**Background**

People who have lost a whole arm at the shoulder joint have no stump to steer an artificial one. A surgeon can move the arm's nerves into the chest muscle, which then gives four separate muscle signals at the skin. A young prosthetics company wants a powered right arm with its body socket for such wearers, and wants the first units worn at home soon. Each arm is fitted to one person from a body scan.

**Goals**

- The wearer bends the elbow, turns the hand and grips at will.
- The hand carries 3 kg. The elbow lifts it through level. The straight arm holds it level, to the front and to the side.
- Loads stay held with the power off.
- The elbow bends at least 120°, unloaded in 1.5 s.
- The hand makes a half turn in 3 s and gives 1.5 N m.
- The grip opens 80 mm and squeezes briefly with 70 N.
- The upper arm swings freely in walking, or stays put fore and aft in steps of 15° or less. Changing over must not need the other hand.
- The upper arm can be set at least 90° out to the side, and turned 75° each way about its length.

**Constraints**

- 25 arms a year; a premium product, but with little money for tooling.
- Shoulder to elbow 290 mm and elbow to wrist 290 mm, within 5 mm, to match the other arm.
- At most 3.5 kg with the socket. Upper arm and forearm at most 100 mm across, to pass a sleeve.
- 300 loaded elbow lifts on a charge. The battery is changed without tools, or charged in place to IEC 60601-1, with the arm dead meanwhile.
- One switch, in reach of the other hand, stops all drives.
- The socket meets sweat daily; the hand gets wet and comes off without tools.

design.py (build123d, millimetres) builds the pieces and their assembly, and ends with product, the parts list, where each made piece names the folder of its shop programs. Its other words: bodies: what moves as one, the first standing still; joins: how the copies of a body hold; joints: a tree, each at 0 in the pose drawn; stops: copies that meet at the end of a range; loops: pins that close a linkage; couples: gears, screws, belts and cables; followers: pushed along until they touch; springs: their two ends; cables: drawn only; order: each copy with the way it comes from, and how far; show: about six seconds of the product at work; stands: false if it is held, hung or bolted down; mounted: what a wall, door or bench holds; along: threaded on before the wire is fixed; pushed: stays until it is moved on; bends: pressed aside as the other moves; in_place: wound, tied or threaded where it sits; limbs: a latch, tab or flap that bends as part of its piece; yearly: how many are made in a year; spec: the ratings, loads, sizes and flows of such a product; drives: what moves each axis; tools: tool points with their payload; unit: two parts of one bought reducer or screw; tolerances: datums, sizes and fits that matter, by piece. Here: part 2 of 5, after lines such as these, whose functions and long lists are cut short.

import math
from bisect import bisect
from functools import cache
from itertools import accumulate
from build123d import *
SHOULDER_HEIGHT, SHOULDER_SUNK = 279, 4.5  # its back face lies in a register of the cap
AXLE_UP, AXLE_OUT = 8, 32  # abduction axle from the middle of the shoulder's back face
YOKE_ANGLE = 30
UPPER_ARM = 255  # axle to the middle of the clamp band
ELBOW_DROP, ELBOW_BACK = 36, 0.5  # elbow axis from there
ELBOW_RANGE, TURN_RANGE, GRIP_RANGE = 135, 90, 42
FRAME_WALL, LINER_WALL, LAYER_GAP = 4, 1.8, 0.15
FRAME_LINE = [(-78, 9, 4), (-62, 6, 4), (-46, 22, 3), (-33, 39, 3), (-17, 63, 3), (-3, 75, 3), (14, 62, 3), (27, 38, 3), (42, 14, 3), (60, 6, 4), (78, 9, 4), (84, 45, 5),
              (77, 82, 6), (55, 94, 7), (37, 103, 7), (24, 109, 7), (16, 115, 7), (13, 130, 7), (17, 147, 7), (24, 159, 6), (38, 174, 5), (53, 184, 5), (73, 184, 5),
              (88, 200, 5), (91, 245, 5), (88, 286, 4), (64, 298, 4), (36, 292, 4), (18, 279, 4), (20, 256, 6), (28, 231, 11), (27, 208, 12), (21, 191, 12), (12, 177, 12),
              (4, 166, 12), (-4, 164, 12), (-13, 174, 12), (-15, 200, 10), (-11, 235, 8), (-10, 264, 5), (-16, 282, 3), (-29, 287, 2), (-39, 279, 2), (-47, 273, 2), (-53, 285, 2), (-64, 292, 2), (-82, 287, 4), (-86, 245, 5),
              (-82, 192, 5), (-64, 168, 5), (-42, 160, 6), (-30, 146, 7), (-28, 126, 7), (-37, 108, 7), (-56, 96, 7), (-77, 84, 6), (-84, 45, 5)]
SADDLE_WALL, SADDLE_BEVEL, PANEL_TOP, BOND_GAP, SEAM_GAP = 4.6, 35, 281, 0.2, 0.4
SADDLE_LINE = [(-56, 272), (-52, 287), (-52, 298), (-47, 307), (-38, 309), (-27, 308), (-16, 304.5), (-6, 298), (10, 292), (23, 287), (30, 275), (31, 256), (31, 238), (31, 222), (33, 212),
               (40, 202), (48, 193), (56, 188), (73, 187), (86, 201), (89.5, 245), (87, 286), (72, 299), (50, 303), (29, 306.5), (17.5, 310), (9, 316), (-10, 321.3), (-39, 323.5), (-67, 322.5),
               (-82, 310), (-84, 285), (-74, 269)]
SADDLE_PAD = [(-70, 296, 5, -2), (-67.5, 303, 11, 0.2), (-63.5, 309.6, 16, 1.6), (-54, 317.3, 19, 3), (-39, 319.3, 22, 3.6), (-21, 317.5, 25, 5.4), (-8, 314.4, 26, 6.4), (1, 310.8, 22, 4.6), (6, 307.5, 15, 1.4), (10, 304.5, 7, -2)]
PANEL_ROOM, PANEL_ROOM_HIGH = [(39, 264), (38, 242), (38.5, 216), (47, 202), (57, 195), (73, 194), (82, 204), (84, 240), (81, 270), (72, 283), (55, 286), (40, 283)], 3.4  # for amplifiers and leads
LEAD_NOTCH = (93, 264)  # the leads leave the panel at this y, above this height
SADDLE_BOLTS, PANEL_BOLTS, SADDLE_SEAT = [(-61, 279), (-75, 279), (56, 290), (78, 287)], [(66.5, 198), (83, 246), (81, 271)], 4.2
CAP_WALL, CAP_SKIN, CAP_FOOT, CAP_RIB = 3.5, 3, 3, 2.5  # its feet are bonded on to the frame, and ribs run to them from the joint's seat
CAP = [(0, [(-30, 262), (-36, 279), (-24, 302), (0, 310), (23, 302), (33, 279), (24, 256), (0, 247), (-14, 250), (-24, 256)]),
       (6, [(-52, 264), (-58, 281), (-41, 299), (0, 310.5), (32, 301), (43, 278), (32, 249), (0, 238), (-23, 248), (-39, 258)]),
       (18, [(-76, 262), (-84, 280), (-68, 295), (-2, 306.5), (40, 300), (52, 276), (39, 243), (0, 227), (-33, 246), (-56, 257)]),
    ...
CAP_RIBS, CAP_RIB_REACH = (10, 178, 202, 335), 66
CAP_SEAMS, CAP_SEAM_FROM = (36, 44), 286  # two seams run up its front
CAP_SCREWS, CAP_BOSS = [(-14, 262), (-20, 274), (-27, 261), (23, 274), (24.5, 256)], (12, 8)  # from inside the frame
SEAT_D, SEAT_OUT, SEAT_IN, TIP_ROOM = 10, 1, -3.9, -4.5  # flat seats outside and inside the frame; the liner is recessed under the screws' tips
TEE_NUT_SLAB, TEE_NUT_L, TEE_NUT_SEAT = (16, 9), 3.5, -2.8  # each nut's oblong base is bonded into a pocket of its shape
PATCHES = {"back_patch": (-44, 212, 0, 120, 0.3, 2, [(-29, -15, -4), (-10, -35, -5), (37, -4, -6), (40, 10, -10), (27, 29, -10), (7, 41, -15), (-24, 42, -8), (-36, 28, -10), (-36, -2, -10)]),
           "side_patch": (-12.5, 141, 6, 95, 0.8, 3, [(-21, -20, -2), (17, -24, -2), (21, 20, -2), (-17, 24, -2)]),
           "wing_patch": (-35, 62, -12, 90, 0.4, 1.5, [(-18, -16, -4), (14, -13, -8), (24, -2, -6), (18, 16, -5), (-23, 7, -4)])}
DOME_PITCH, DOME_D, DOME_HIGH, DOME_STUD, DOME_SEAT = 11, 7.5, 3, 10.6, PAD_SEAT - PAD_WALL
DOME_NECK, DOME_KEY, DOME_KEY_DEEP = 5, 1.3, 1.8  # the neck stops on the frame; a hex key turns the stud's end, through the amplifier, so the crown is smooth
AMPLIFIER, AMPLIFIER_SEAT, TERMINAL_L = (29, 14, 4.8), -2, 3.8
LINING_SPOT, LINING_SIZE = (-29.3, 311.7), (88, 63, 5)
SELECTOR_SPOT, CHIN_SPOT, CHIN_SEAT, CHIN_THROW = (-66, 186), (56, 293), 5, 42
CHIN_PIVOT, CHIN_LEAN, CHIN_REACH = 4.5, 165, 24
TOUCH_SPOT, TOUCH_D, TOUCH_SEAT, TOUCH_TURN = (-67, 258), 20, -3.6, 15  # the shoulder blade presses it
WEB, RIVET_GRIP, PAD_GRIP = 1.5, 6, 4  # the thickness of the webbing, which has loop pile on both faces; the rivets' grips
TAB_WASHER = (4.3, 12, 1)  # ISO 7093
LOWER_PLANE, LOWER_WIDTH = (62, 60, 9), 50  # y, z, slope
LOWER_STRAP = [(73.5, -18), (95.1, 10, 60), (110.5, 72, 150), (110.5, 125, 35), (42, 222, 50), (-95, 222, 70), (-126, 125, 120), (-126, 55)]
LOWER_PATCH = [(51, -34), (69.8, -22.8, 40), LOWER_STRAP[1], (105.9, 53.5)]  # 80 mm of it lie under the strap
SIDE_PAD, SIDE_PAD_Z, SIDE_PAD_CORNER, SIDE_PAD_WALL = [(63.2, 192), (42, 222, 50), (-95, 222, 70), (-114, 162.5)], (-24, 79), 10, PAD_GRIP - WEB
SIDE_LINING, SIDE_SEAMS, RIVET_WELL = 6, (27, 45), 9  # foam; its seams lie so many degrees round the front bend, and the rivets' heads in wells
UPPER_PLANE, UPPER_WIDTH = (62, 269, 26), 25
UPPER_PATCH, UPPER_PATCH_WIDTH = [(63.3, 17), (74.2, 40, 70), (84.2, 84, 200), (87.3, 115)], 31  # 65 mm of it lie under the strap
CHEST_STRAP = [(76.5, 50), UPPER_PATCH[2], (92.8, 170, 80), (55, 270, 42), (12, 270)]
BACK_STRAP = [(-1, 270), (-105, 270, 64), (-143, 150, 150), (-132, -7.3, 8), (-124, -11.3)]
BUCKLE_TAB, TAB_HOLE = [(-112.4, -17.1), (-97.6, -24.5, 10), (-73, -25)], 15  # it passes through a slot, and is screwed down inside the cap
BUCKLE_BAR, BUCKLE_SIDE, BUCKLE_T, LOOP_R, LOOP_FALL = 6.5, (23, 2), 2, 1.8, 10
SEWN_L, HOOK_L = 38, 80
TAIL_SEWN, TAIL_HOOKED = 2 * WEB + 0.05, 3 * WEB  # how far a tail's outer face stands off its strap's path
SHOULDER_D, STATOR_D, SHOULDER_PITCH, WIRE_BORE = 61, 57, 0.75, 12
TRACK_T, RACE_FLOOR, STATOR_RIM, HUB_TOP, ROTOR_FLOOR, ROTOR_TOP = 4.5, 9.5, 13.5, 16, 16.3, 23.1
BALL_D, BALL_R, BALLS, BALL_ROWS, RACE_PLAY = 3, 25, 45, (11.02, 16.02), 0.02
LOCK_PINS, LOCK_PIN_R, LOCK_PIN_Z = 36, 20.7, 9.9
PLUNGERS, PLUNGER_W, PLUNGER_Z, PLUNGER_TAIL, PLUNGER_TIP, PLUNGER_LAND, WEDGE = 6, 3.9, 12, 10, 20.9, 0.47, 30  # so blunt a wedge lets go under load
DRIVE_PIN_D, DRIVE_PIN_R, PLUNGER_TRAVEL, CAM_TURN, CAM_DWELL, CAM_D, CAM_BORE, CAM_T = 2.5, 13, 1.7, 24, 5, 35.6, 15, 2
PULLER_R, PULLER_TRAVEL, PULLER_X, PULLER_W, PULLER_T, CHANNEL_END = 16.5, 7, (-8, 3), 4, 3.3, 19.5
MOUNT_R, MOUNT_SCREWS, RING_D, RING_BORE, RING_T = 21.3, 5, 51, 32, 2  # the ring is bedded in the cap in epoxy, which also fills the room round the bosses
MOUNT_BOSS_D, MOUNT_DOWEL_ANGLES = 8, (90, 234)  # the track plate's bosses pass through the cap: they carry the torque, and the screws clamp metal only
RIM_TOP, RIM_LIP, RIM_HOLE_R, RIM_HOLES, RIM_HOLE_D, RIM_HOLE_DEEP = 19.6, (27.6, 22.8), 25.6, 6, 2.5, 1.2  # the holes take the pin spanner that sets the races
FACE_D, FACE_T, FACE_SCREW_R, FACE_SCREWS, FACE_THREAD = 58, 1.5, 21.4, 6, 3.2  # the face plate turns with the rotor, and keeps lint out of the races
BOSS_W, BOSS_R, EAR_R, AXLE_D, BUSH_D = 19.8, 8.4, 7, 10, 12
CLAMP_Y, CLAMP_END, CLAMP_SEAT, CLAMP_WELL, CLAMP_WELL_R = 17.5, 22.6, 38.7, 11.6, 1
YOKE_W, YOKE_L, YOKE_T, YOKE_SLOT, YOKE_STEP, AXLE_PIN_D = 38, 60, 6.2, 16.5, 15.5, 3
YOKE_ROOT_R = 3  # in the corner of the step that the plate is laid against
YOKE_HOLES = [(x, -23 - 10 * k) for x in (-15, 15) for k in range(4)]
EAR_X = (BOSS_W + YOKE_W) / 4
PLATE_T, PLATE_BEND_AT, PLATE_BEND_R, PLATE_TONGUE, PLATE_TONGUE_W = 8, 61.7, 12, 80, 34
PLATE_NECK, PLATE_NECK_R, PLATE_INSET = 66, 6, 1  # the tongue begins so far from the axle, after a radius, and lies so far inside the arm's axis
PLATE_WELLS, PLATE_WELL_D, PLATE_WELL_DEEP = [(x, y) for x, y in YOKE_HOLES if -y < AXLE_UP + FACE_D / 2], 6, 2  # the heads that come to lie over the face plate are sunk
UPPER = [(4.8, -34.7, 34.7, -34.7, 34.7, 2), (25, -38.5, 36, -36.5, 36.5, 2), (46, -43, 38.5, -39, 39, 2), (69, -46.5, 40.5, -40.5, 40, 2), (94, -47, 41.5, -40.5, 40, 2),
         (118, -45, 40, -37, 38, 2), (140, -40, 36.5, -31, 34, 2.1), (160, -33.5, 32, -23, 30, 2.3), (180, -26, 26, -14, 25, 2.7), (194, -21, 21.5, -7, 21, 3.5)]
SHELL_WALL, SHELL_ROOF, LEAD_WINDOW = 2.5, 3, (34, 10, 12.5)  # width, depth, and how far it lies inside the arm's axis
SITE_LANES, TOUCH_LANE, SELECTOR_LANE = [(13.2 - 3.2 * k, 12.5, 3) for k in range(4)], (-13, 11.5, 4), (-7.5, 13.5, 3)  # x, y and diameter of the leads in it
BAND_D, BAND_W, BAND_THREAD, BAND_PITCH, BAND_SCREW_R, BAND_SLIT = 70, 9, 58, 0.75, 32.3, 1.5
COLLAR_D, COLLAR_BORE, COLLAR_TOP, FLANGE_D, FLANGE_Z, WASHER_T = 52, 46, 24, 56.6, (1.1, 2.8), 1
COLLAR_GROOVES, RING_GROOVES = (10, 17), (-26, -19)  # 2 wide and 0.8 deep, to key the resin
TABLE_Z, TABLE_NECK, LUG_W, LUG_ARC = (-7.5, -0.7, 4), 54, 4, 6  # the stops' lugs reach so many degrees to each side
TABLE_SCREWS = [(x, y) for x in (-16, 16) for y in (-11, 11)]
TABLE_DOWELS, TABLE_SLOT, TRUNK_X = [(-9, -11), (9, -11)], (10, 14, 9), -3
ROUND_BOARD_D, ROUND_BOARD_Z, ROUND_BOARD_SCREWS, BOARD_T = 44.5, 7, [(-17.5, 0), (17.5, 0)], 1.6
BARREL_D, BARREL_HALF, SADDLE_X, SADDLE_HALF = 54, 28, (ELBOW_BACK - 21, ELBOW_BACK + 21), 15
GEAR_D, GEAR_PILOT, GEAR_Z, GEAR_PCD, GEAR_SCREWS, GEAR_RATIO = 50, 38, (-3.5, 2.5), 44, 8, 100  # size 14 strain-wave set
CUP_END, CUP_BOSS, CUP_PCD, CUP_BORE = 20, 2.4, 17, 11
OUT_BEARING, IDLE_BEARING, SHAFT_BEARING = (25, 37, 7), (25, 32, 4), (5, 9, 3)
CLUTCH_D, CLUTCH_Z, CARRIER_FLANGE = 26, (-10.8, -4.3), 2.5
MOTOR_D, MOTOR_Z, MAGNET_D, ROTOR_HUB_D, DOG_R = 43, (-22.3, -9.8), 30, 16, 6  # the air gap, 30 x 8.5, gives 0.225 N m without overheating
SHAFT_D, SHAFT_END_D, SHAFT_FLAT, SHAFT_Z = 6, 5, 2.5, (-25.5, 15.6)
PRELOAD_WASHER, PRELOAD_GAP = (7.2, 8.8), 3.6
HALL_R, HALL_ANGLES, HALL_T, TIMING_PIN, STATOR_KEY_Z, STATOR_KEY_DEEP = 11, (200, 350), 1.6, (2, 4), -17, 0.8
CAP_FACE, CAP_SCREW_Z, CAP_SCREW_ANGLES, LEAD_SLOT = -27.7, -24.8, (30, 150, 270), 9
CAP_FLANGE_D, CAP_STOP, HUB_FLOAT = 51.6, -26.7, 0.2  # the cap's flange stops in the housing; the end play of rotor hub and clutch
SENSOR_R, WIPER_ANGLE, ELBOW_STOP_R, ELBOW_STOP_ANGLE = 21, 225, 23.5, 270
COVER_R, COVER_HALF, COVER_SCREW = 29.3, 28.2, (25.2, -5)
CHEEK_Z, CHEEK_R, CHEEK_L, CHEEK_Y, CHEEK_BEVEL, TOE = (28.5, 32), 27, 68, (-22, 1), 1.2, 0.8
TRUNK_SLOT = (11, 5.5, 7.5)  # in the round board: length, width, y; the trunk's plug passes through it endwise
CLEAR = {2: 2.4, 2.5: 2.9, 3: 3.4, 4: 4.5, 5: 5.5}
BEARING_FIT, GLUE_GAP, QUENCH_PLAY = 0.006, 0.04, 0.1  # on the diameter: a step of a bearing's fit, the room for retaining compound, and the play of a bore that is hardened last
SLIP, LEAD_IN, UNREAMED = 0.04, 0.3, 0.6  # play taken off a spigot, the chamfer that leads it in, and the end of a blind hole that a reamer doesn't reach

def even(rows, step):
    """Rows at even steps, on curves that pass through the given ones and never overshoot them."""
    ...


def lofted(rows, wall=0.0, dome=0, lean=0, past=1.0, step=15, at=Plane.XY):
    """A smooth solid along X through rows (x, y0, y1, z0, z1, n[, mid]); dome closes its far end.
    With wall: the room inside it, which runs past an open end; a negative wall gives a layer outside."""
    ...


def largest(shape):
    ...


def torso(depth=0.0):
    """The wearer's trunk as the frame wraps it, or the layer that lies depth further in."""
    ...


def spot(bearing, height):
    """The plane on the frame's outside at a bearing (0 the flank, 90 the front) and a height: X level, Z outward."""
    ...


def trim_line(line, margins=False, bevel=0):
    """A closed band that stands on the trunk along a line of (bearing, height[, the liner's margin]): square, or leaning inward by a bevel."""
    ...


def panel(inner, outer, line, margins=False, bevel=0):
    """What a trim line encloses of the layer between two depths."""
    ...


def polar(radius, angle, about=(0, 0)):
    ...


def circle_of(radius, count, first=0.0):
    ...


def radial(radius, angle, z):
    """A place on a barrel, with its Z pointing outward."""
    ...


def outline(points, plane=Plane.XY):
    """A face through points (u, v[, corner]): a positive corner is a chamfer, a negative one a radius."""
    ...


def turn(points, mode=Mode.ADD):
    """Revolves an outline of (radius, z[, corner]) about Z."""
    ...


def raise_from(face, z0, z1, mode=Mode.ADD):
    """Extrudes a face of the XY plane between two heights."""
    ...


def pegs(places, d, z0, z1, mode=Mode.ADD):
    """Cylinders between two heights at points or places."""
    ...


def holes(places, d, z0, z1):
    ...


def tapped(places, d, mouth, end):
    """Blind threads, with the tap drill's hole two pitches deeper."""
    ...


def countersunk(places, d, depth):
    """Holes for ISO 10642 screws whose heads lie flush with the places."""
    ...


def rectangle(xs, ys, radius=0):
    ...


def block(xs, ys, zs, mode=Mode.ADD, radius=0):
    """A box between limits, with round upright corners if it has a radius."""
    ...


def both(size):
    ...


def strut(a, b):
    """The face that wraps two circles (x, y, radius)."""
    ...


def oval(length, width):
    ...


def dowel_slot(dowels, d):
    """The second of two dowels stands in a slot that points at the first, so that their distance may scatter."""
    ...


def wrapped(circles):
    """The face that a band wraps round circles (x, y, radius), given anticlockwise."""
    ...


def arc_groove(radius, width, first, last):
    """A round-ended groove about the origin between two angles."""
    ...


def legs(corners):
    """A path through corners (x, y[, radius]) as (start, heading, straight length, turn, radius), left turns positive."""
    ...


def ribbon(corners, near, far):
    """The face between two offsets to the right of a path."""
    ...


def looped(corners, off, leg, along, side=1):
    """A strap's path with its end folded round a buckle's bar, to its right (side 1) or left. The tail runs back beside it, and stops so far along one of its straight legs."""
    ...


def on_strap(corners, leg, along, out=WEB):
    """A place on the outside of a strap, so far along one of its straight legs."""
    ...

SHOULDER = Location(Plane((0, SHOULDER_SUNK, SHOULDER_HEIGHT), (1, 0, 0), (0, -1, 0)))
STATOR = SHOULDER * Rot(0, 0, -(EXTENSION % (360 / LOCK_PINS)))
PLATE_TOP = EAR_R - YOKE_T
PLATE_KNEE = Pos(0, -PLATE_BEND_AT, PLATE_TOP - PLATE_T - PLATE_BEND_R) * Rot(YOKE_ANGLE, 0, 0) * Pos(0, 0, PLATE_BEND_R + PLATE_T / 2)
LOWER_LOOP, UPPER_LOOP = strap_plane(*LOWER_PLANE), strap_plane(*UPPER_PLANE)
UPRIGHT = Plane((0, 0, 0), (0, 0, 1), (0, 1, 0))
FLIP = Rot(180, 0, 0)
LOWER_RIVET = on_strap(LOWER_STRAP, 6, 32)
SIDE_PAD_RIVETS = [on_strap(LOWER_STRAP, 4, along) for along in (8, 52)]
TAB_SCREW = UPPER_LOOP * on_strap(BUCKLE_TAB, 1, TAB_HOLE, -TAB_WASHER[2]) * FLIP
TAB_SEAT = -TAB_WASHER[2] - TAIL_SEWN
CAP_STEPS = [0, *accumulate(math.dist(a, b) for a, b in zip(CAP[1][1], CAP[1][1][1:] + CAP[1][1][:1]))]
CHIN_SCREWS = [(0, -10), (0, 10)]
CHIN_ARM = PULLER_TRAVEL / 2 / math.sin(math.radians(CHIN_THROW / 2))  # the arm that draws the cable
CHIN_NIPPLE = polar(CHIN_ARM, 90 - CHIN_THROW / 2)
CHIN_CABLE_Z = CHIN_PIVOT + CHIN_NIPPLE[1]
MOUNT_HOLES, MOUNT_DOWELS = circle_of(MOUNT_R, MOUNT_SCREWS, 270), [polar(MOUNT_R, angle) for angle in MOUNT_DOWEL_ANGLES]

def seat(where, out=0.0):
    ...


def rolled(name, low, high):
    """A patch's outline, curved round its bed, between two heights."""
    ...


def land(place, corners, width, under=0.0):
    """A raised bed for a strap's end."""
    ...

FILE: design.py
def make_amplifier():
    with BuildPart() as case:
        block(both(AMPLIFIER[0]), both(AMPLIFIER[1]), (0, AMPLIFIER[2]), radius=4)
        fillet(case.faces().sort_by(Axis.Z)[-1].edges(), 1.2)
        terminals = [(k * DOME_PITCH, 0) for k in (-1, 0, 1)]
        holes(terminals, 3, 0, TERMINAL_L)
        holes(terminals, DOME_KEY + 0.5, 0, AMPLIFIER[2])
    return case.part


@cache
def saddle_layer():
    return torso(-SADDLE_WALL) - torso(-BOND_GAP)


def trimmed(blank):
    """What the saddle's bevelled outline encloses of a blank, scribed to the cap."""
    return sorted((blank - cap_body(-SEAM_GAP)).split(trim_line(SADDLE_LINE, bevel=SADDLE_BEVEL), Keep.ALL), key=lambda s: s.volume)[-2]


def cushion():
    """The saddle's raised pad, whose flat foot lies within the wall."""
    stations = [(*spot(*row[:2]).offset(1.2).origin, *row[2:], *spot(*row[:2]).z_dir) for row in SADDLE_PAD]
    rows, rings = even(stations, 7), []
    for before, (x, y, z, wide, rise, *normal), after in zip(rows[:1] + rows, rows, rows[1:] + rows[-1:]):
        along = (Vector(after[:3]) - Vector(before[:3])).project_to_plane(Plane((0, 0, 0), z_dir=normal))
        crown = Edge.make_spline([Vector(0, wide * across, (SADDLE_WALL + rise - 1.2) * up) for across, up in ((-1, 0), (-0.75, 0.6), (0, 1), (0.75, 0.6), (1, 0))], parameters=[0, 0.15, 0.5, 0.85, 1])
        rings.append(Plane((x, y, z), along, normal) * Wire([crown, Edge.make_line(crown @ 1, crown @ 0)]))
    return Solid.make_loft(rings)


def screwed_down(spots):
    """Flat seats and countersinks for screws that go into the frame's tee nuts."""
    holes([seat(s) for s in spots], SEAT_D + 3, -2.5, SEAT_OUT)
    countersunk([seat(s, SADDLE_SEAT) for s in spots], 4, 6)


def make_saddle():
    layer, pad = saddle_layer(), cushion()
    with BuildPart() as saddle:
        add([layer, pad])
        block((0, 200), (0, 200), (100, PANEL_TOP + SEAM_GAP), Mode.SUBTRACT)
        extrude(CHIN * rectangle(both(21), both(27), 6), -4)
        extrude(CHIN * outline([(-30, -9), (-9, -9, -1), (-9, -3.5), (-3, -3.5, -1), (-3, 3.5, -1), (-9, 3.5), (-9, 9, -1), (-30, 9)]), 12, both=True, mode=Mode.SUBTRACT)
        holes(on(CHIN, CHIN_SCREWS), 1.7, 0, -9)
        screwed_down(SADDLE_BOLTS)
    return trimmed(saddle.part)


def make_front_panel():
    bed = land(UPPER_LOOP, [polar(6, legs(UPPER_PATCH)[0][1], UPPER_PATCH[0]), *UPPER_PATCH[1:]], UPPER_WIDTH, WEB) - torso(-4)
    layer, room = saddle_layer(), panel(2, -PANEL_ROOM_HIGH, PANEL_ROOM).cut(*(Solid.make_cylinder(SEAT_D / 2 + 1, 12, Plane(seat(s, -5))) for s in PANEL_BOLTS))
    with BuildPart() as cover:
        add([layer, bed])
        block((0, 200), (0, 200), (100, PANEL_TOP), Mode.INTERSECT)
        block((0, 200), (0, LEAD_NOTCH[0]), (LEAD_NOTCH[1], PANEL_TOP + 1), Mode.SUBTRACT)
        screwed_down(PANEL_BOLTS)
        add(room, mode=Mode.SUBTRACT)
    return trimmed(cover.part)


@cache
def cap_body(wall=0.0):
    """The cap's outside, or the room that lies a wall further in."""
    rings = []
    for y, ring in CAP:
        points = [Vector(x, y + 0.75 * wall, z) for x, z in ring]
        inward = [Vector(0, 1, 0).cross((after - here).normalized() + (here - before).normalized()).normalized() for before, here, after in zip(points[-1:] + points, points, points[1:] + points)]
        rings.append(Wire([Edge.make_spline([p + way * wall for p, way in zip(points, inward)], periodic=True, parameters=CAP_STEPS)]))
    return Solid.make_loft(rings)


def make_shoulder_cap():
    nuts = [seat(s) for s in CAP_SCREWS]
    rib = Solid.extrude(outline([(RING_D / 2 + 1, 0), (CAP_RIB_REACH, 0), (CAP_RIB_REACH, -90), (CAP_RIB_REACH - 16, -90)], Plane.XZ.offset(CAP_RIB / 2)), (0, CAP_RIB, 0))
    ribs = [SHOULDER * Rot(0, 0, angle) * rib for angle in CAP_RIBS]
    bosses = [*(Solid.make_cylinder(CAP_BOSS[0] / 2, CAP_BOSS[1], Plane(nut)) for nut in nuts), Solid.make_cylinder(6.5, 30, Plane(TAB_SCREW * Pos(0, 0, TAB_SEAT) * FLIP))]
    room = cap_body(CAP_SKIN).cut(SHOULDER * box(both(200), both(200), (-CAP_WALL, 10)), *ribs, *bosses) - panel(3, -CAP_FOOT, FRAME_LINE)
    outside, seams = cap_body(), [box((x - 0.6, x + 0.6), (1, 40), (CAP_SEAM_FROM, 320)) - cap_body(0.8) for x in CAP_SEAMS]
    with BuildPart() as cap:
        add(outside)
        holes([SHOULDER], STATOR_D + 0.6, 0, SHOULDER_SUNK + 1)
        holes([SHOULDER], RING_D + 0.6, -CAP_WALL, -CAP_WALL - 4)
        holes([STATOR * Pos(x, y) for x, y in MOUNT_HOLES], MOUNT_BOSS_D + 0.6, -5, 1)
        holes([SHOULDER], WIRE_BORE, -5, 1)
        extrude(STATOR * Pos(0, -PULLER_R, PULLER_Z - 2) * rectangle((20, 50), both(4)), 6, mode=Mode.SUBTRACT)
        holes(nuts, SEAT_D + 3.4, -3, SEAT_OUT)
        holes(nuts, 5, SEAT_OUT, CAP_BOSS[1] + 0.5)
        extrude(UPPER_LOOP * ribbon([*BUCKLE_TAB[:2], polar(15, legs(BUCKLE_TAB)[1][1], BUCKLE_TAB[1])], -0.5, TAIL_SEWN + 0.5), UPPER_WIDTH / 2 + 0.5, both=True, mode=Mode.SUBTRACT)
        holes([TAB_SCREW], 5, TAB_SEAT + 1, TAB_SEAT - 7)
        holes([TAB_SCREW], TAB_WASHER[1] + 1, -TAB_WASHER[2], 30)
        add(seams, mode=Mode.SUBTRACT)
        add(room, mode=Mode.SUBTRACT)
        add(torso(-BOND_GAP), mode=Mode.SUBTRACT)
    return largest(cap.part)


def patch(name):
    cloth = rolled(name, 0, PATCHES[name][5])
    with BuildPart() as piece:
        add(cloth)
    return piece.part


def make_back_patch():
    return patch("back_patch")


def make_side_patch():
    return patch("side_patch")


def make_wing_patch():
    return patch("wing_patch")


def under_lining():
    """The wearer's shoulder, in the lining's own frame."""
    return seat(LINING_SPOT).inverse() * torso(LINING_SIZE[2] - LAYER_GAP)


def make_saddle_lining():
    outside, trunk = seat(LINING_SPOT).inverse() * torso(-LAYER_GAP), under_lining()
    with BuildPart() as felt:
        add(outside)
        block(both(LINING_SIZE[0]), both(LINING_SIZE[1]), (-40, 8), Mode.INTERSECT)
        add(trunk, mode=Mode.SUBTRACT)
    return felt.part


def webbing(corners, width, rivets=(), under=False, tip=0):
    """A strap along a path; tip is how far its round end reaches back."""
    with BuildPart() as strap:
        raise_from(ribbon(corners, -WEB * under, WEB * (not under)), *both(width))
        if tip:
            with BuildSketch(Plane(on_strap(corners, 0, 0))) as corner:
                with Locations((tip / 2 - 0.5, 0)):
                    Rectangle(tip + 1, width + 2)
                with Locations(((tip**2 + width**2 / 4) / (2 * tip), 0)):
                    Circle((tip**2 + width**2 / 4) / (2 * tip), mode=Mode.SUBTRACT)
            extrude(corner.sketch, 2 * WEB + 0.5, both=True, mode=Mode.SUBTRACT)
        if rivets:
            holes(rivets, 4.2, -3 * WEB, 1)
    return strap.part


# path, width, rivet holes, lies under the path, round tip
STRAPS = {"lower_strap": (LOWER_STRAP, LOWER_WIDTH, [LOWER_RIVET, *SIDE_PAD_RIVETS], False, 12),
          "lower_hook_tape": (LOWER_PATCH, LOWER_WIDTH, [], True, 0),
          "chest_strap": (looped(CHEST_STRAP, TAIL_SEWN, 1, 3), UPPER_WIDTH, [], False, 9),
          "upper_hook_tape": (UPPER_PATCH, UPPER_PATCH_WIDTH, [], True, 12),
          "back_strap": (looped(looped(BACK_STRAP[::-1], TAIL_SEWN, 0, LOOP_FALL + SEWN_L, -1)[::-1], TAIL_HOOKED, 1, HOOK_L), UPPER_WIDTH, [], False, 0),
          "back_hook_tape": ([tuple(on_strap(BACK_STRAP, 2, legs(BACK_STRAP)[2][2] - back).position)[:2] for back in (HOOK_L + 10, 10)], UPPER_WIDTH, [], False, 0),
          "buckle_tab": (looped(BUCKLE_TAB[::-1], TAIL_SEWN, 1, legs(BUCKLE_TAB)[1][2], -1)[::-1], UPPER_WIDTH, [on_strap(BUCKLE_TAB, 1, TAB_HOLE, TAIL_SEWN)], False, 0)}


def make_lower_strap():
    return webbing(*STRAPS["lower_strap"])


def make_lower_hook_tape():
    return webbing(*STRAPS["lower_hook_tape"])


def make_chest_strap():
    return webbing(*STRAPS["chest_strap"])


def make_upper_hook_tape():
    return webbing(*STRAPS["upper_hook_tape"])


def make_back_strap():
    return webbing(*STRAPS["back_strap"])


def make_back_hook_tape():
    return webbing(*STRAPS["back_hook_tape"])


def make_buckle_tab():
    return webbing(*STRAPS["buckle_tab"])


def pad_layer(depth, thick):
    with BuildPart() as layer:
        raise_from(ribbon(SIDE_PAD, -depth - thick, -depth), *SIDE_PAD_Z)
        fillet(layer.edges().filter_by(lambda e: abs(e.length - thick) < 0.01), SIDE_PAD_CORNER)
    return layer.part


def make_side_pad():
    shell = pad_layer(0, SIDE_PAD_WALL)
    with BuildPart() as pad:
        add(shell)
        holes(SIDE_PAD_RIVETS, 4.2, -8, 0)
    return pad.part


def make_side_lining():
    foam, (start, heading, length, _, radius) = pad_layer(SIDE_PAD_WALL, SIDE_LINING), legs(SIDE_PAD)[0]
    centre = polar(radius, heading + 90, polar(length, heading, start))
    with BuildPart() as lining:
        add(foam)
        holes(SIDE_PAD_RIVETS, RIVET_WELL, -12, 0)
        holes([polar(radius - SIDE_PAD_WALL - SIDE_LINING - 0.5, heading - 90 + angle, centre) for angle in SIDE_SEAMS], 1.5, *SIDE_PAD_Z)
    return lining.part


def make_buckle():  # for 25 mm webbing
    inside = UPPER_WIDTH + 1.5
    with BuildPart() as buckle:
        for side in (-1, 1):
            block(both(BUCKLE_SIDE[0]), (side * inside / 2, side * (inside / 2 + BUCKLE_SIDE[1])), both(BUCKLE_T), radius=0.8)
        with GridLocations(BUCKLE_BAR, 0, 3, 1):
            Box(2.4, inside + 1, BUCKLE_T)
    return buckle.part


def make_selector():
    with BuildPart() as button:
        turn([(0, -5), (2, -5, 0.3), (2, 0), (17, 0), (17, 8, -6), (0, 9.5)])
    return button.part


def make_chin_switch():
    with BuildPart() as base:
        extrude(outline([(-10, 0), (10, 0), (9, CHIN_CABLE_Z + 2.2, -4), (1, CHIN_CABLE_Z + 2.2, -5), (-10, 4, -4)], Plane.XZ), 6.5, both=True)
        fillet([edge for side in base.faces().filter_by(Axis.Y) for edge in side.edges() if edge.center().Z > 0.1], 2)
        block((-10, 10), (-13, 13), (0, 2), radius=5.5)
        holes([Pos(0, 0, CHIN_PIVOT) * Rot(90, 0, 0)], 4.1, -4.6, 4.6)
        for reach, rest in ((20, CHIN_LEAN), (CHIN_ARM, 90 - CHIN_THROW / 2)):
            extrude(Plane.XZ * wrapped([(0, CHIN_PIVOT, 2.2), *((*polar(reach, rest + swing, (0, CHIN_PIVOT)), 2.2) for swing in (0, CHIN_THROW / 2, CHIN_THROW))]), 3.2, both=True, mode=Mode.SUBTRACT)
        holes([Pos(0, 0, CHIN_CABLE_Z) * Rot(0, 90, 0)], 2, 0, 11)
        holes(CHIN_SCREWS, 2.4, 0, 2)
    return base.part


def make_chin_lever():
    with BuildPart() as lever:
        pegs([Rot(90, 0, 0)], 4, -4.5, 4.5)
        extrude(Plane.XZ * strut((0, 0, 1.9), (*polar(14, CHIN_LEAN), 1.9)), 3, both=True)
        extrude(Plane.XZ * strut((*polar(14, CHIN_LEAN), 2.6), (*polar(CHIN_REACH, CHIN_LEAN), 2.2)), 8, both=True)
        extrude(Plane.XZ * strut((0, 0, 1.8), (*CHIN_NIPPLE, 1.7)), 3, both=True)
    return lever.part


def make_touch_pad():
    with BuildPart() as pad:
        turn([(0, 0), (TOUCH_D / 2, 0), (TOUCH_D / 2, 2.4, -1), (0, 2.4)])
    return pad.part


def make_tee_nut():
    with BuildPart() as nut:
        block(*map(both, TEE_NUT_SLAB), (-1, 0), radius=1)
        turn([(0, 0), (2.75, 0), (2.75, TEE_NUT_L, 0.3), (0, TEE_NUT_L)])
        holes([(0, 0)], 4, -1, TEE_NUT_L)
    return nut.part


# ---------------------------------------------------------------- shoulder
RACE = BALL_D / 2
RACE_IN, RACE_OUT = BALL_R - RACE - RACE_PLAY, BALL_R + RACE + RACE_PLAY
HUB_R, CAM_POCKET = 18.5, TRACK_T + CAM_T + 0.2
LOCK_PIN_HOLES, RIM_SPOTS = circle_of(LOCK_PIN_R, LOCK_PINS, 180 / LOCK_PINS), circle_of(RIM_HOLE_R, RIM_HOLES, 90)
PLUNGER_ANGLES = [360 * k / PLUNGERS for k in range(PLUNGERS)]
PULLER_PIN, PULLER_Z, NIPPLE_X = (-PULLER_TRAVEL / 2, -PULLER_R), TRACK_T - PULLER_T / 2 - 0.05, 0.5
STATOR_BLANK = [(WIRE_BORE / 2, TRACK_T, LEAD_IN), (STATOR_D / 2, TRACK_T, 0.5), (STATOR_D / 2, STATOR_RIM, 0.5), (HUB_R, STATOR_RIM), (HUB_R, HUB_TOP, LEAD_IN), (WIRE_BORE / 2, HUB_TOP, LEAD_IN)]
ROTOR_BLANK = [(0, ROTOR_FLOOR), (LOCK_PIN_R + 1.2, ROTOR_FLOOR), (LOCK_PIN_R + 1.2, PLUNGER_Z - 0.4), (HUB_R + 0.3, PLUNGER_Z - 0.4), (HUB_R + 0.3, RACE_FLOOR + 0.3, 0.2),
               (RACE_IN, RACE_FLOOR + 0.3, 0.2), (RACE_IN, BALL_ROWS[0] + RACE + RACE_PLAY, -RACE), (RACE_OUT - 0.4, BALL_ROWS[0] + RACE + RACE_PLAY),
               (RACE_OUT - 0.4, BALL_ROWS[1] - RACE - RACE_PLAY), (RACE_IN, BALL_ROWS[1] - RACE - RACE_PLAY, -RACE), (RACE_IN, AXLE_OUT + BOSS_R), (0, AXLE_OUT + BOSS_R)]
RIM_COVER = [(STATOR_D / 2, 7.5, 0.4), (SHOULDER_D / 2, 7.5, 0.4), (SHOULDER_D / 2, RIM_LIP[1], -1.5), (*RIM_LIP, 0.2), (RIM_LIP[0], RIM_TOP),
             (RACE_IN + 0.3, RIM_TOP, 0.2), (RACE_IN + 0.3, BALL_ROWS[1] + RACE + RACE_PLAY),
             (RACE_OUT, BALL_ROWS[1] + RACE + RACE_PLAY, -RACE), (RACE_OUT, STATOR_RIM), (STATOR_D / 2 + 0.15, STATOR_RIM), (STATOR_D / 2 + 0.15, STATOR_RIM - 1.5), (STATOR_D / 2, STATOR_RIM - 1.5)]
AXLE = [(0, -YOKE_W / 2), (AXLE_D / 2 - 0.01, -YOKE_W / 2, 0.4), (AXLE_D / 2 - 0.01, YOKE_W / 2, 0.4), (0, YOKE_W / 2)]
ALONG_X = Rot(0, 90, 0)
BOSS_SIDE = [(AXLE_UP - BOSS_R, ROTOR_TOP), (CLAMP_END, ROTOR_TOP), (CLAMP_END, AXLE_OUT + BOSS_R, -5), (AXLE_UP - BOSS_R, AXLE_OUT + BOSS_R, -BOSS_R)]
BOSS_FLANK = [(BOSS_W / 2, AXLE_UP - BOSS_R, 0), (BOSS_W / 2, 13.5, -3), (5, CLAMP_END, -4)]
BOSS_PLAN = BOSS_FLANK + [(-x, y, corner) for x, y, corner in BOSS_FLANK[::-1]]
FACE_HOLES, CLAMP_THREAD_END = circle_of(FACE_SCREW_R, FACE_SCREWS), AXLE_OUT - 8.5
PLUNGER_SLOTS = [Rot(0, 0, angle) * strut((PLUNGER_TAIL - PLUNGER_TRAVEL + 0.4, 0, 2), (HUB_R + 2, 0, 2)) for angle in PLUNGER_ANGLES]
DRIVE_PIN_SLOTS = [Rot(0, 0, angle) * strut(*((r, 0, DRIVE_PIN_D / 2 + 0.2) for r in (DRIVE_PIN_R - PLUNGER_TRAVEL + 0.2, DRIVE_PIN_R - 0.1))) for angle in PLUNGER_ANGLES]
# A slot's first degrees are concentric: there no load on the arm can push a plunger back. Then it falls at 23 degrees.
CAM_RAMP = Edge.make_three_point_arc(*(polar(DRIVE_PIN_R - PLUNGER_TRAVEL * k, -CAM_DWELL - (CAM_TURN - CAM_DWELL) * k) for k in (0, 0.5, 1)))
CAM_SLOTS = [Rot(0, 0, angle) * part for angle in PLUNGER_ANGLES for part in (arc_groove(DRIVE_PIN_R, DRIVE_PIN_D + 0.1, -CAM_DWELL, 0), SlotArc(CAM_RAMP, DRIVE_PIN_D + 0.1))]
PULLER_SLOT = strut((*polar(PULLER_R - 0.2, 270 - CAM_TURN / 2), 1.05), (*polar(CAM_D / 2 + 1.5, 270 - CAM_TURN / 2), 1.05))
CAM_GROOVE = ((CAM_BORE - QUENCH_PLAY) / 2, CAM_D / 2 + 0.2)
CHANNEL_FLOOR = TRACK_T - PULLER_T - 0.1
CHANNEL = rectangle((PULLER_X[0], CHANNEL_END), [-PULLER_R + side for side in both(PULLER_W + 0.2)], 1.1)
CABLE_WAY = strut((CHANNEL_END - 2, -PULLER_R, 1.1), (STATOR_D / 2 - 2, -PULLER_R, 1.1))
SHEATH_SEAT = strut((CHANNEL_END + 2.6, -PULLER_R, 1.6), (STATOR_D / 2 - 2, -PULLER_R, 1.6))  # the release cable's 3 mm ferrule stops here
NIPPLE_SLOT, NIPPLE_FLOOR = strut((NIPPLE_X, 0, 0.8), (PULLER_X[1] + 1.5, 0, 0.8)), -0.8
YOKE_SIDE = [(EAR_R, -EAR_R, -EAR_R), (EAR_R, EAR_R, -EAR_R), (-YOKE_L, EAR_R, 0.4), (-YOKE_L, PLATE_TOP), (-YOKE_STEP, PLATE_TOP, -YOKE_ROOT_R), (-YOKE_STEP, -2.5), (-11, -2.5, -6), (-4, -EAR_R, -4)]
YOKE_FORK, AXLE_PINS = rectangle(both(BOSS_W + 0.2), (-YOKE_SLOT, 14), 3.5), [(-EAR_X, 0), (EAR_X, 0)]
AXLE_HOLES = [radial(AXLE_D / 2, 0, x) for x, _ in AXLE_PINS]  # two cross pins carry the friction's 29 N m
FRICTION_BUSH, SLIT = [(AXLE_D / 2 - 0.01, -9.5), (BUSH_D / 2, -9.5, LEAD_IN), (BUSH_D / 2, 9.5, LEAD_IN), (AXLE_D / 2 - 0.01, 9.5)], 1
PLATE_START = -YOKE_STEP - YOKE_ROOT_R
PLATE_RELIEFS = [rectangle((side * PLATE_TONGUE_W / 2, side * YOKE_W), (-UPPER_ARM, PLATE_NECK_R - PLATE_NECK), PLATE_NECK_R) for side in (-1, 1)]
TONGUE_KEYS, TONGUE_KEY_D = [PLATE_TONGUE * k / 5 for k in (2, 3, 4)], 8  # for the resin


def make_mounting_ring():
    with BuildPart() as ring:
        pegs([(0, 0)], RING_D, 0, RING_T)
        holes([(0, 0)], RING_BORE, 0, RING_T)
        holes(MOUNT_HOLES, CLEAR[3], 0, RING_T)
    return ring.part


def make_track_plate():
    with BuildPart() as plate:
        pegs([(0, 0)], STATOR_D, 0, TRACK_T)
        holes([(0, 0)], WIRE_BORE, 0, TRACK_T)
        pegs(MOUNT_HOLES, MOUNT_BOSS_D, -CAP_WALL, 0)
        chamfer(plate.edges().group_by(Axis.Z)[0], LEAD_IN)
        holes(MOUNT_HOLES, CLEAR[3], -CAP_WALL, TRACK_T)
        holes(MOUNT_DOWELS[:1], 3, 0, TRACK_T)
        raise_from(dowel_slot(MOUNT_DOWELS, 3), 0, TRACK_T, Mode.SUBTRACT)
        for way in (CHANNEL, CABLE_WAY, SHEATH_SEAT):
            raise_from(way, CHANNEL_FLOOR, TRACK_T, Mode.SUBTRACT)
    return plate.part


def make_stator():  # M57 x 0.75 outside
    with BuildPart() as stator:
        turn(STATOR_BLANK)
        turn([(HUB_R, RACE_FLOOR, -RACE), (RACE_OUT, RACE_FLOOR, -RACE), (RACE_OUT, STATOR_RIM + 1), (HUB_R, STATOR_RIM + 1)], Mode.SUBTRACT)
        revolve(Plane.XZ * rectangle(CAM_GROOVE, (TRACK_T, CAM_POCKET)), Axis.Z, mode=Mode.SUBTRACT)
        for upper, lower in zip(PLUNGER_SLOTS, DRIVE_PIN_SLOTS):
            raise_from(upper, PLUNGER_Z, HUB_TOP, Mode.SUBTRACT)
            raise_from(lower, CAM_POCKET, PLUNGER_Z, Mode.SUBTRACT)
        holes(MOUNT_HOLES + MOUNT_DOWELS, 3, TRACK_T, RACE_FLOOR + 1)
    return stator.part


def make_rotor():
    with BuildPart() as well:
        turn([(0, CLAMP_SEAT), (CLAMP_WELL / 2, CLAMP_SEAT, -CLAMP_WELL_R), (CLAMP_WELL / 2, 45), (0, 45)])
    with BuildPart() as rotor:
        turn(ROTOR_BLANK)
        holes([(0, 0)], 60, ROTOR_TOP, 45)
        holes([(0, 0)], WIRE_BORE, ROTOR_FLOOR, ROTOR_TOP)
        add(Solid.extrude(outline(BOSS_SIDE, Plane.YZ.offset(-BOSS_W / 2)), (BOSS_W, 0, 0)) & Solid.extrude(outline(BOSS_PLAN), (0, 0, 45)))
        holes([Pos(0, AXLE_UP, AXLE_OUT) * ALONG_X], BUSH_D, *both(BOSS_W))
        block(both(BOSS_W), (AXLE_UP, 30), (AXLE_OUT - SLIT / 2, AXLE_OUT + SLIT / 2), Mode.SUBTRACT)
        tapped([(0, CLAMP_Y)], 5, AXLE_OUT, CLAMP_THREAD_END)
        holes([(0, CLAMP_Y)], CLEAR[5], AXLE_OUT, CLAMP_SEAT)
        add(Pos(0, CLAMP_Y) * well.part, mode=Mode.SUBTRACT)
        holes(LOCK_PIN_HOLES, 2, RACE_FLOOR, LOCK_PIN_Z + 8 + UNREAMED)
        tapped(FACE_HOLES, 2, ROTOR_TOP, ROTOR_TOP - FACE_THREAD)
    return rotor.part


def make_face_plate():
    with BuildSketch() as window:
        add(outline(BOSS_PLAN))
        offset(amount=0.3)
    with BuildPart() as plate:
        pegs([(0, 0)], FACE_D, 0, FACE_T)
        raise_from(window.sketch, 0, FACE_T, Mode.SUBTRACT)
        countersunk([(*p, FACE_T) for p in FACE_HOLES], 2, FACE_T)
    return plate.part


def make_rim_cover():  # M57 x 0.75 inside
    with BuildPart() as cover:
        turn(RIM_COVER)
        holes(RIM_SPOTS, RIM_HOLE_D, RIM_TOP - RIM_HOLE_DEEP, RIM_TOP)
    return cover.part

def make_plunger():
    root = PLUNGER_TIP - (PLUNGER_W / 2 - PLUNGER_LAND) / math.tan(math.radians(WEDGE))
    side = [(PLUNGER_TAIL, PLUNGER_W / 2, 0.4), (root, PLUNGER_W / 2), (PLUNGER_TIP, PLUNGER_LAND, -0.3)]
    with BuildPart() as plunger:
        raise_from(outline([(p[0], -p[1], *p[2:]) for p in side] + side[::-1]), PLUNGER_Z + 0.05, HUB_TOP + 0.05)
        holes([(DRIVE_PIN_R, 0)], DRIVE_PIN_D + GLUE_GAP, PLUNGER_Z, HUB_TOP + 1)
    return plunger.part


def make_cam_ring():
    with BuildPart() as cam:
        pegs([(0, 0)], CAM_D, 0, CAM_T)
        holes([(0, 0)], CAM_BORE, 0, CAM_T)
        for slot in (*CAM_SLOTS, PULLER_SLOT):
            raise_from(slot, 0, CAM_T, Mode.SUBTRACT)
    return cam.part


def make_puller():
    with BuildPart() as puller:
        block(PULLER_X, both(PULLER_W), both(PULLER_T), radius=1.1)
        holes([(PULLER_PIN[0], 0)], 2, *both(PULLER_T))
        holes([(NIPPLE_X, 0)], 2.5, *both(PULLER_T))  # takes the cable's nipple
        raise_from(NIPPLE_SLOT, NIPPLE_FLOOR, PULLER_T, Mode.SUBTRACT)
    return puller.part


PULLER_SPRING = {"wire": 0.4, "outer": 3.3, "active_coils": 17.5, "free_length": 23, "fitted_length": CHANNEL_END - PULLER_X[1]}


def coil(sizes):
    with BuildPart() as spring:
        pegs([(0, 0)], sizes["outer"], 0, sizes["fitted_length"])
        holes([(0, 0)], sizes["outer"] - 2 * sizes["wire"], 0, sizes["fitted_length"])
    return spring.part


def make_puller_spring():
    return coil(PULLER_SPRING)


def make_yoke():
    with BuildPart() as yoke:
        extrude(outline(YOKE_SIDE, Plane.YZ), YOKE_W / 2, both=True)
        raise_from(YOKE_FORK, -EAR_R, EAR_R, Mode.SUBTRACT)
        holes([ALONG_X], AXLE_D, *both(YOKE_W))
        holes(AXLE_PINS, AXLE_PIN_D, -EAR_R, EAR_R)
        holes(YOKE_HOLES, 3, PLATE_TOP, EAR_R)
    return yoke.part


def make_axle():
    with BuildPart() as axle:
        turn(AXLE)
        holes(AXLE_HOLES, AXLE_PIN_D, -AXLE_D, 0)
    return axle.part


def make_friction_bush():
    with BuildPart() as bush:
        turn(FRICTION_BUSH)
        block(both(SLIT), (0, BUSH_D), both(20), Mode.SUBTRACT)
    return bush.part


def make_arm_plate():
    middle = PLATE_BEND_R + PLATE_T / 2
    corner = (-PLATE_BEND_AT - middle * math.tan(math.radians(YOKE_ANGLE / 2)), PLATE_TOP - PLATE_T / 2)
    end = (PLATE_KNEE * Pos(0, -PLATE_TONGUE, 0)).position
    with BuildPart() as plate:
        extrude(Plane.YZ * ribbon([(PLATE_START, corner[1]), (*corner, middle), (end.Y, end.Z)], *both(PLATE_T)), YOKE_W / 2, both=True)
        for relief in PLATE_RELIEFS:
            raise_from(relief, -PLATE_TONGUE, EAR_R, Mode.SUBTRACT)
        holes([PLATE_KNEE * Pos(0, -along) for along in TONGUE_KEYS], TONGUE_KEY_D, *both(2 * PLATE_T))
        holes(YOKE_HOLES, CLEAR[3], PLATE_TOP - PLATE_T, PLATE_TOP)
        holes(PLATE_WELLS, PLATE_WELL_D, PLATE_TOP - PLATE_T, PLATE_TOP - PLATE_T + PLATE_WELL_DEEP)
    return plate.part


# ---------------------------------------------------------------- upper arm and turntable
COLLAR = [(COLLAR_BORE / 2, FLANGE_Z[0], 0.4), (FLANGE_D / 2, FLANGE_Z[0], 0.2), (FLANGE_D / 2, FLANGE_Z[1], 0.2), (COLLAR_D / 2, FLANGE_Z[1]),
          *[(COLLAR_D / 2 - deep, z + dz) for z in COLLAR_GROOVES for deep, dz in ((0, 0), (0.8, 0), (0.8, 2), (0, 2))], (COLLAR_D / 2, COLLAR_TOP, 0.5), (COLLAR_BORE / 2, COLLAR_TOP, 0.4)]
BAND = [(BAND_THREAD / 2, -BAND_W / 2, 0.4), (BAND_D / 2, -BAND_W / 2, 0.5), (BAND_D / 2, BAND_W / 2, 0.5), (COLLAR_D / 2 + 0.15, BAND_W / 2, LEAD_IN), (COLLAR_D / 2 + 0.15, FLANGE_Z[1]),
        (BAND_THREAD / 2 + 0.15, FLANGE_Z[1]), (BAND_THREAD / 2 + 0.15, TABLE_Z[1]), (BAND_THREAD / 2, TABLE_Z[1])]
TURNTABLE = [(0, TABLE_Z[0]), (TABLE_NECK / 2, TABLE_Z[0], LEAD_IN), (TABLE_NECK / 2, -BAND_W / 2), (BAND_THREAD / 2, -BAND_W / 2, 0.4), (BAND_THREAD / 2, TABLE_Z[1], 0.4),
             (COLLAR_BORE / 2 - SLIP, TABLE_Z[1]), (COLLAR_BORE / 2 - SLIP, TABLE_Z[2]), (0, TABLE_Z[2])]
BAND_SCREW = Pos(-BAND_SLIT / 2 - 3.25, BAND_SCREW_R, 0) * Rot(0, -90, 0)
BAND_SEATS = (BAND_SCREW.position.X, 6.5)  # square faces under the screw's head, and where its thread comes out
BAND_NOTCHES = [Plane.YZ.offset(x) * strut((BAND_SCREW_R, 0, 2.6), (BAND_SCREW_R + 5, 0, 2.6)) for x in BAND_SEATS]
SPANNER_HOLES, SPANNER_PIN = [radial(BAND_D / 2, angle, 0) for angle in (45, 140)], 4  # for a hook spanner, on the body's side
# A lug on the turntable's spigot runs in a rebate of the collar, so that the leads can't be wound up
TABLE_LUG = arc_groove(COLLAR_BORE / 2, LUG_W - 2 * SLIP, 180 - LUG_ARC, 180 + LUG_ARC)
LUG_RELIEFS = [polar(COLLAR_BORE / 2, 180 + side * (LUG_ARC + 10)) for side in (-1, 1)]
STOP_REBATE, REBATE_TOP = arc_groove(COLLAR_BORE / 2, LUG_W, 180 - LUG_ARC - TURN_RANGE, 180 + LUG_ARC + TURN_RANGE), TABLE_Z[2] + 0.3
TABLE_WINDOW = rectangle([TRUNK_X + side for side in both(TABLE_SLOT[0])], [TABLE_SLOT[2] + side for side in both(TABLE_SLOT[1])], 3.5)
TABLE_SEAT = TABLE_Z[0] + 4
WINDOW = rectangle(both(LEAD_WINDOW[0]), [LEAD_WINDOW[2] + side for side in both(LEAD_WINDOW[1])], 5)


def make_upper_arm_shell():
    top = UPPER[-1][0]
    outside, room = lofted(UPPER, step=12, at=UPRIGHT), lofted(UPPER, SHELL_WALL, past=-SHELL_ROOF, step=12, at=UPRIGHT)
    core = Solid.make_box(PLATE_TONGUE_W + 5, PLATE_T + 5, PLATE_TONGUE + 4, Plane((-PLATE_TONGUE_W / 2 - 2.5, PLATE_INSET - PLATE_T / 2 - 2.5, top - PLATE_TONGUE - 4)))
    ribs = [Solid.make_box(2, 50, PLATE_TONGUE, Plane((x - 1, -50, top - PLATE_TONGUE - 2))) for x in (-9, 9)] + [Solid.make_box(100, 2, PLATE_TONGUE, Plane((-50, -1, top - PLATE_TONGUE - 2)))]
    sleeve = Solid.make_cylinder(COLLAR_D / 2 + 2.6, COLLAR_TOP)
    with BuildPart() as shell:
        add(outside)
        add(room.cut(core, sleeve, *ribs), mode=Mode.SUBTRACT)
        holes([(0, 0)], COLLAR_D + 0.2, 0, COLLAR_TOP + 1)
        block(both(PLATE_TONGUE_W + 0.3), [PLATE_INSET + side for side in both(PLATE_T + 0.3)], (top - PLATE_TONGUE - 6, top), Mode.SUBTRACT)
        block(both(PLATE_TONGUE_W + 0.3), (0, PLATE_INSET + PLATE_T / 2 + 0.5), (top - 2, top), Mode.SUBTRACT)  # room for the end of the plate's bend
        raise_from(WINDOW, top - 6, top, Mode.SUBTRACT)
    return shell.part


def make_lead_grommet():  # it grips the leads; their plugs pass through its slit
    with BuildPart() as grommet:
        raise_from(WINDOW, 0, SHELL_ROOF)
        ends = [(x, y, d / 2) for x, y, d in (SITE_LANES[0], SITE_LANES[-1])]
        raise_from(strut(*ends), 0, SHELL_ROOF, Mode.SUBTRACT)
        for x, y, d in (TOUCH_LANE, SELECTOR_LANE):
            holes([(x, y)], d, 0, SHELL_ROOF)
        for a, b in ((TOUCH_LANE, SELECTOR_LANE), (SELECTOR_LANE, SITE_LANES[-1])):
            raise_from(strut((*a[:2], 0.3), (*b[:2], 0.3)), 0, SHELL_ROOF, Mode.SUBTRACT)
    return grommet.part


def make_lamination_collar():
    with BuildPart() as collar:
        turn(COLLAR)
        raise_from(STOP_REBATE, FLANGE_Z[0], REBATE_TOP, Mode.SUBTRACT)
    return collar.part


def make_friction_washer():
    with BuildPart() as washer:
        pegs([(0, 0)], FLANGE_D + 0.6, 0, WASHER_T)
        holes([(0, 0)], COLLAR_BORE + 0.3, 0, WASHER_T)
        raise_from(arc_groove(COLLAR_BORE / 2, LUG_W + 0.4, 180 - LUG_ARC, 180 + LUG_ARC), 0, WASHER_T, Mode.SUBTRACT)
    return washer.part


def wave_spring(bore, outside, thick, waves, free):
    rise = (free - thick) / 2
    rims = [Edge.make_spline([Vector(*polar(d / 2, a), rise * (1 - math.cos(math.radians(waves * a)))) for a in (k * 45 / waves for k in range(8 * waves))], periodic=True, parameters=list(range(8 * waves + 1)))
            for d in (bore, outside)]
    with BuildPart() as washer:
        add(Solid.extrude(Face.make_surface_from_curves(*rims), (0, 0, thick)))
    return washer.part


def make_clamp_band():  # M58 x 0.75 inside; the slit faces the body
    with BuildPart() as band:
        turn(BAND)
        block(both(BAND_SLIT), (0, BAND_D), both(BAND_W), Mode.SUBTRACT)
        for notch, side in zip(BAND_NOTCHES, (-1, 1)):
            extrude(notch, 15, dir=(side, 0, 0), mode=Mode.SUBTRACT)
        holes([BAND_SCREW], CLEAR[2.5], -4, 0)
        holes([BAND_SCREW], 2.5, -25, -4)
        holes(SPANNER_HOLES, SPANNER_PIN + 0.1, -3, 1)
    return band.part


def make_turntable():  # M58 x 0.75 outside
    with BuildPart() as table:
        turn(TURNTABLE)
        raise_from(TABLE_LUG, *TABLE_Z[1:])
        holes(LUG_RELIEFS, LUG_W + 0.2, *TABLE_Z[1:])
        holes(TABLE_SCREWS, CLEAR[3], TABLE_Z[0], TABLE_Z[2])
        holes(TABLE_SCREWS, 6, TABLE_SEAT, TABLE_Z[2])
        holes(TABLE_DOWELS[:1], 3, TABLE_Z[0], TABLE_Z[2])
        raise_from(dowel_slot(TABLE_DOWELS, 3), TABLE_Z[0], TABLE_Z[2], Mode.SUBTRACT)
        raise_from(TABLE_WINDOW, TABLE_Z[0], TABLE_Z[2], Mode.SUBTRACT)
        holes(ROUND_BOARD_SCREWS, 2.5, TABLE_Z[0], TABLE_Z[2])
    return table.part


def make_interconnect_board():
    with BuildPart() as board:
        pegs([(0, 0)], ROUND_BOARD_D, 0, BOARD_T)
        holes(ROUND_BOARD_SCREWS, 2.7, 0, BOARD_T)
        raise_from(Pos(TRUNK_X, TRUNK_SLOT[2]) * oval(*TRUNK_SLOT[:2]), 0, BOARD_T, Mode.SUBTRACT)
    return board.part


# ---------------------------------------------------------------- elbow
SADDLE_TOP = ELBOW_DROP + TABLE_Z[0]
GEAR_HOLES, CUP_HOLES = circle_of(GEAR_PCD / 2, GEAR_SCREWS, 180 / GEAR_SCREWS), circle_of(CUP_PCD / 2, 6)
BEARING_Z = BARREL_HALF - OUT_BEARING[2]
CLAMP_Z = (CUP_END - CUP_BOSS - 5, CUP_END - CUP_BOSS)
ON_SADDLE = Pos(ELBOW_BACK, SADDLE_TOP, 0) * Rot(-90, 0, 0)
SADDLE_SCREWS, SADDLE_DOWELS = [ON_SADDLE * Pos(*p) for p in TABLE_SCREWS], [ON_SADDLE * Pos(*p) for p in TABLE_DOWELS]
COVER_SCREWS = [Pos(x, *COVER_SCREW) * Rot(0, math.copysign(90, x), 0) for x in SADDLE_X]
CAP_SCREW_PLACES = [radial(BARREL_D / 2 - 0.15, angle, CAP_SCREW_Z) for angle in CAP_SCREW_ANGLES]
DOGS, DOG_DEEP, WIPER, WIPER_DEEP, SADDLE_DOWEL_DEEP = circle_of(DOG_R, 2, 90), 3.5, polar(SENSOR_R, WIPER_ANGLE), 2.5, 4
ELBOW_STOP_GROOVE, STOP_FLOOR = arc_groove(ELBOW_STOP_R, LUG_W + 0.2, ELBOW_STOP_ANGLE - 90 - LUG_ARC, ELBOW_STOP_ANGLE - 90 + ELBOW_RANGE + LUG_ARC), BARREL_HALF - 2.3
LEAD_WAYS = [(ON_SADDLE * rectangle([side - ELBOW_BACK for side in both(LEAD_SLOT)], (start, BARREL_HALF + 5), 3.2), deep) for start, deep in ((1, 2.5), (21, 6))]
CAP_SLOTS = [(rectangle(both(LEAD_SLOT), (start, 31), 2.6), floor) for start, floor in ((0, CAP_FACE + 1.4), (10.5, MOTOR_Z[0] + 1.5))]
SADDLE_ROOTS = [(x, math.sqrt(BARREL_D**2 / 4 - x * x)) for x in SADDLE_X]
# The output bearing locates the forearm. The others slide in their seats (H7); the thin one is tight on its journal (k5), and the small ones are bonded to theirs.
JOURNAL_D, SHAFT_SEAT, OUT_SEAT = SHAFT_END_D - GLUE_GAP / 2, SHAFT_BEARING[1] + BEARING_FIT, OUT_BEARING[1] - 2 * BEARING_FIT
IDLE_SEAT, HUB_SEAT, CAP_JOURNAL = IDLE_BEARING[1] + 2 * BEARING_FIT, OUT_BEARING[0] + BEARING_FIT, IDLE_BEARING[0] + BEARING_FIT
OUTPUT_HUB = [(CUP_BORE / 2, CUP_END, LEAD_IN), (14, CUP_END, 0.2), (14, BEARING_Z), (HUB_SEAT / 2, BEARING_Z), (HUB_SEAT / 2, BARREL_HALF - 0.05, 0.4), (CUP_BORE / 2, BARREL_HALF - 0.05, LEAD_IN)]
PRELOAD_FLOOR = CLAMP_Z[0] + SHAFT_BEARING[2] + PRELOAD_GAP
FLEXSPLINE_CLAMP = [(3.5, PRELOAD_FLOOR), (SHAFT_SEAT / 2, PRELOAD_FLOOR), (SHAFT_SEAT / 2, CLAMP_Z[0], LEAD_IN), (12, CLAMP_Z[0], LEAD_IN),
                    (12, CLAMP_Z[1], 0.5), (CUP_BORE / 2 - 0.01, CLAMP_Z[1]), (CUP_BORE / 2 - 0.01, CUP_END + 2, LEAD_IN), (3.5, CUP_END + 2)]
WAVE_SHAFT = [(0, SHAFT_Z[0]), (JOURNAL_D / 2, SHAFT_Z[0], LEAD_IN), (JOURNAL_D / 2, CLUTCH_Z[0]), (SHAFT_D / 2 - 0.01, CLUTCH_Z[0], 0.2), (SHAFT_D / 2 - 0.01, CLUTCH_Z[1] + HUB_FLOAT),
              (4, CLUTCH_Z[1] + HUB_FLOAT), (4, GEAR_Z[0]), (SHAFT_D / 2 - 0.01, GEAR_Z[0]), (SHAFT_D / 2 - 0.01, CLAMP_Z[0]), (JOURNAL_D / 2, CLAMP_Z[0]),
              (JOURNAL_D / 2, SHAFT_Z[1], LEAD_IN), (0, SHAFT_Z[1])]
CAP_FLOOR = SHAFT_Z[0] + SHAFT_BEARING[2]
HALL_DOWELS, HALL_DOWEL_Z = [polar(HALL_R, angle) for angle in HALL_ANGLES], CAP_FLOOR + HALL_T - TIMING_PIN[1]
STATOR_KEY = radial(MOTOR_D / 2 - STATOR_KEY_DEEP, 0, STATOR_KEY_Z)
MAGNET_Z = (MOTOR_Z[0] + 2, MOTOR_Z[1] - 2)
ROTOR_HUB = [(SHAFT_END_D / 2 + 0.025, CAP_FLOOR + HUB_FLOAT), (3.1, CAP_FLOOR + HUB_FLOAT), (3.1, CAP_FLOOR + 1), (ROTOR_HUB_D / 2 - 0.02, CAP_FLOOR + 1, LEAD_IN), (ROTOR_HUB_D / 2 - 0.02, MAGNET_Z[1]),
             (9, MAGNET_Z[1]), (9, CLUTCH_Z[0] - HUB_FLOAT, 0.2), (SHAFT_END_D / 2 + 0.025, CLUTCH_Z[0] - HUB_FLOAT)]
CLUTCH_CARRIER = [(11, GEAR_Z[0] - 0.3), (18.5, GEAR_Z[0] - 0.3), (18.5, GEAR_Z[0]), (GEAR_D / 2 - SLIP / 2, GEAR_Z[0], 0.2), (GEAR_D / 2 - SLIP / 2, GEAR_Z[0] - CARRIER_FLANGE, 0.2),
                  (15.5, GEAR_Z[0] - CARRIER_FLANGE), (15.5, CLUTCH_Z[0], LEAD_IN), ((CLUTCH_D + GLUE_GAP) / 2, CLUTCH_Z[0], LEAD_IN), ((CLUTCH_D + GLUE_GAP) / 2, CLUTCH_Z[1]), (11, CLUTCH_Z[1])]
IDLE_Z = (-CHEEK_Z[1], -CHEEK_Z[1] + IDLE_BEARING[2])
MOTOR_CAP = [(3.6, CAP_FACE + 1.4), (9, CAP_FACE + 1.4), (9, IDLE_Z[0], LEAD_IN), (CAP_JOURNAL / 2, IDLE_Z[0], LEAD_IN), (CAP_JOURNAL / 2, IDLE_Z[1]), (13.5, IDLE_Z[1]), (13.5, CAP_FACE),
             (CAP_FLANGE_D / 2, CAP_FACE, 0.2), (CAP_FLANGE_D / 2, CAP_STOP), (GEAR_D / 2 - SLIP / 2, CAP_STOP), (GEAR_D / 2 - SLIP / 2, MOTOR_Z[1], 0.5), (MOTOR_D / 2 + 0.02, MOTOR_Z[1], LEAD_IN),
             (MOTOR_D / 2 + 0.02, MOTOR_Z[0]), (20, MOTOR_Z[0]), (20, CAP_FLOOR), (SHAFT_SEAT / 2, CAP_FLOOR, 0.2), (SHAFT_SEAT / 2, SHAFT_Z[0]), (3.6, SHAFT_Z[0])]
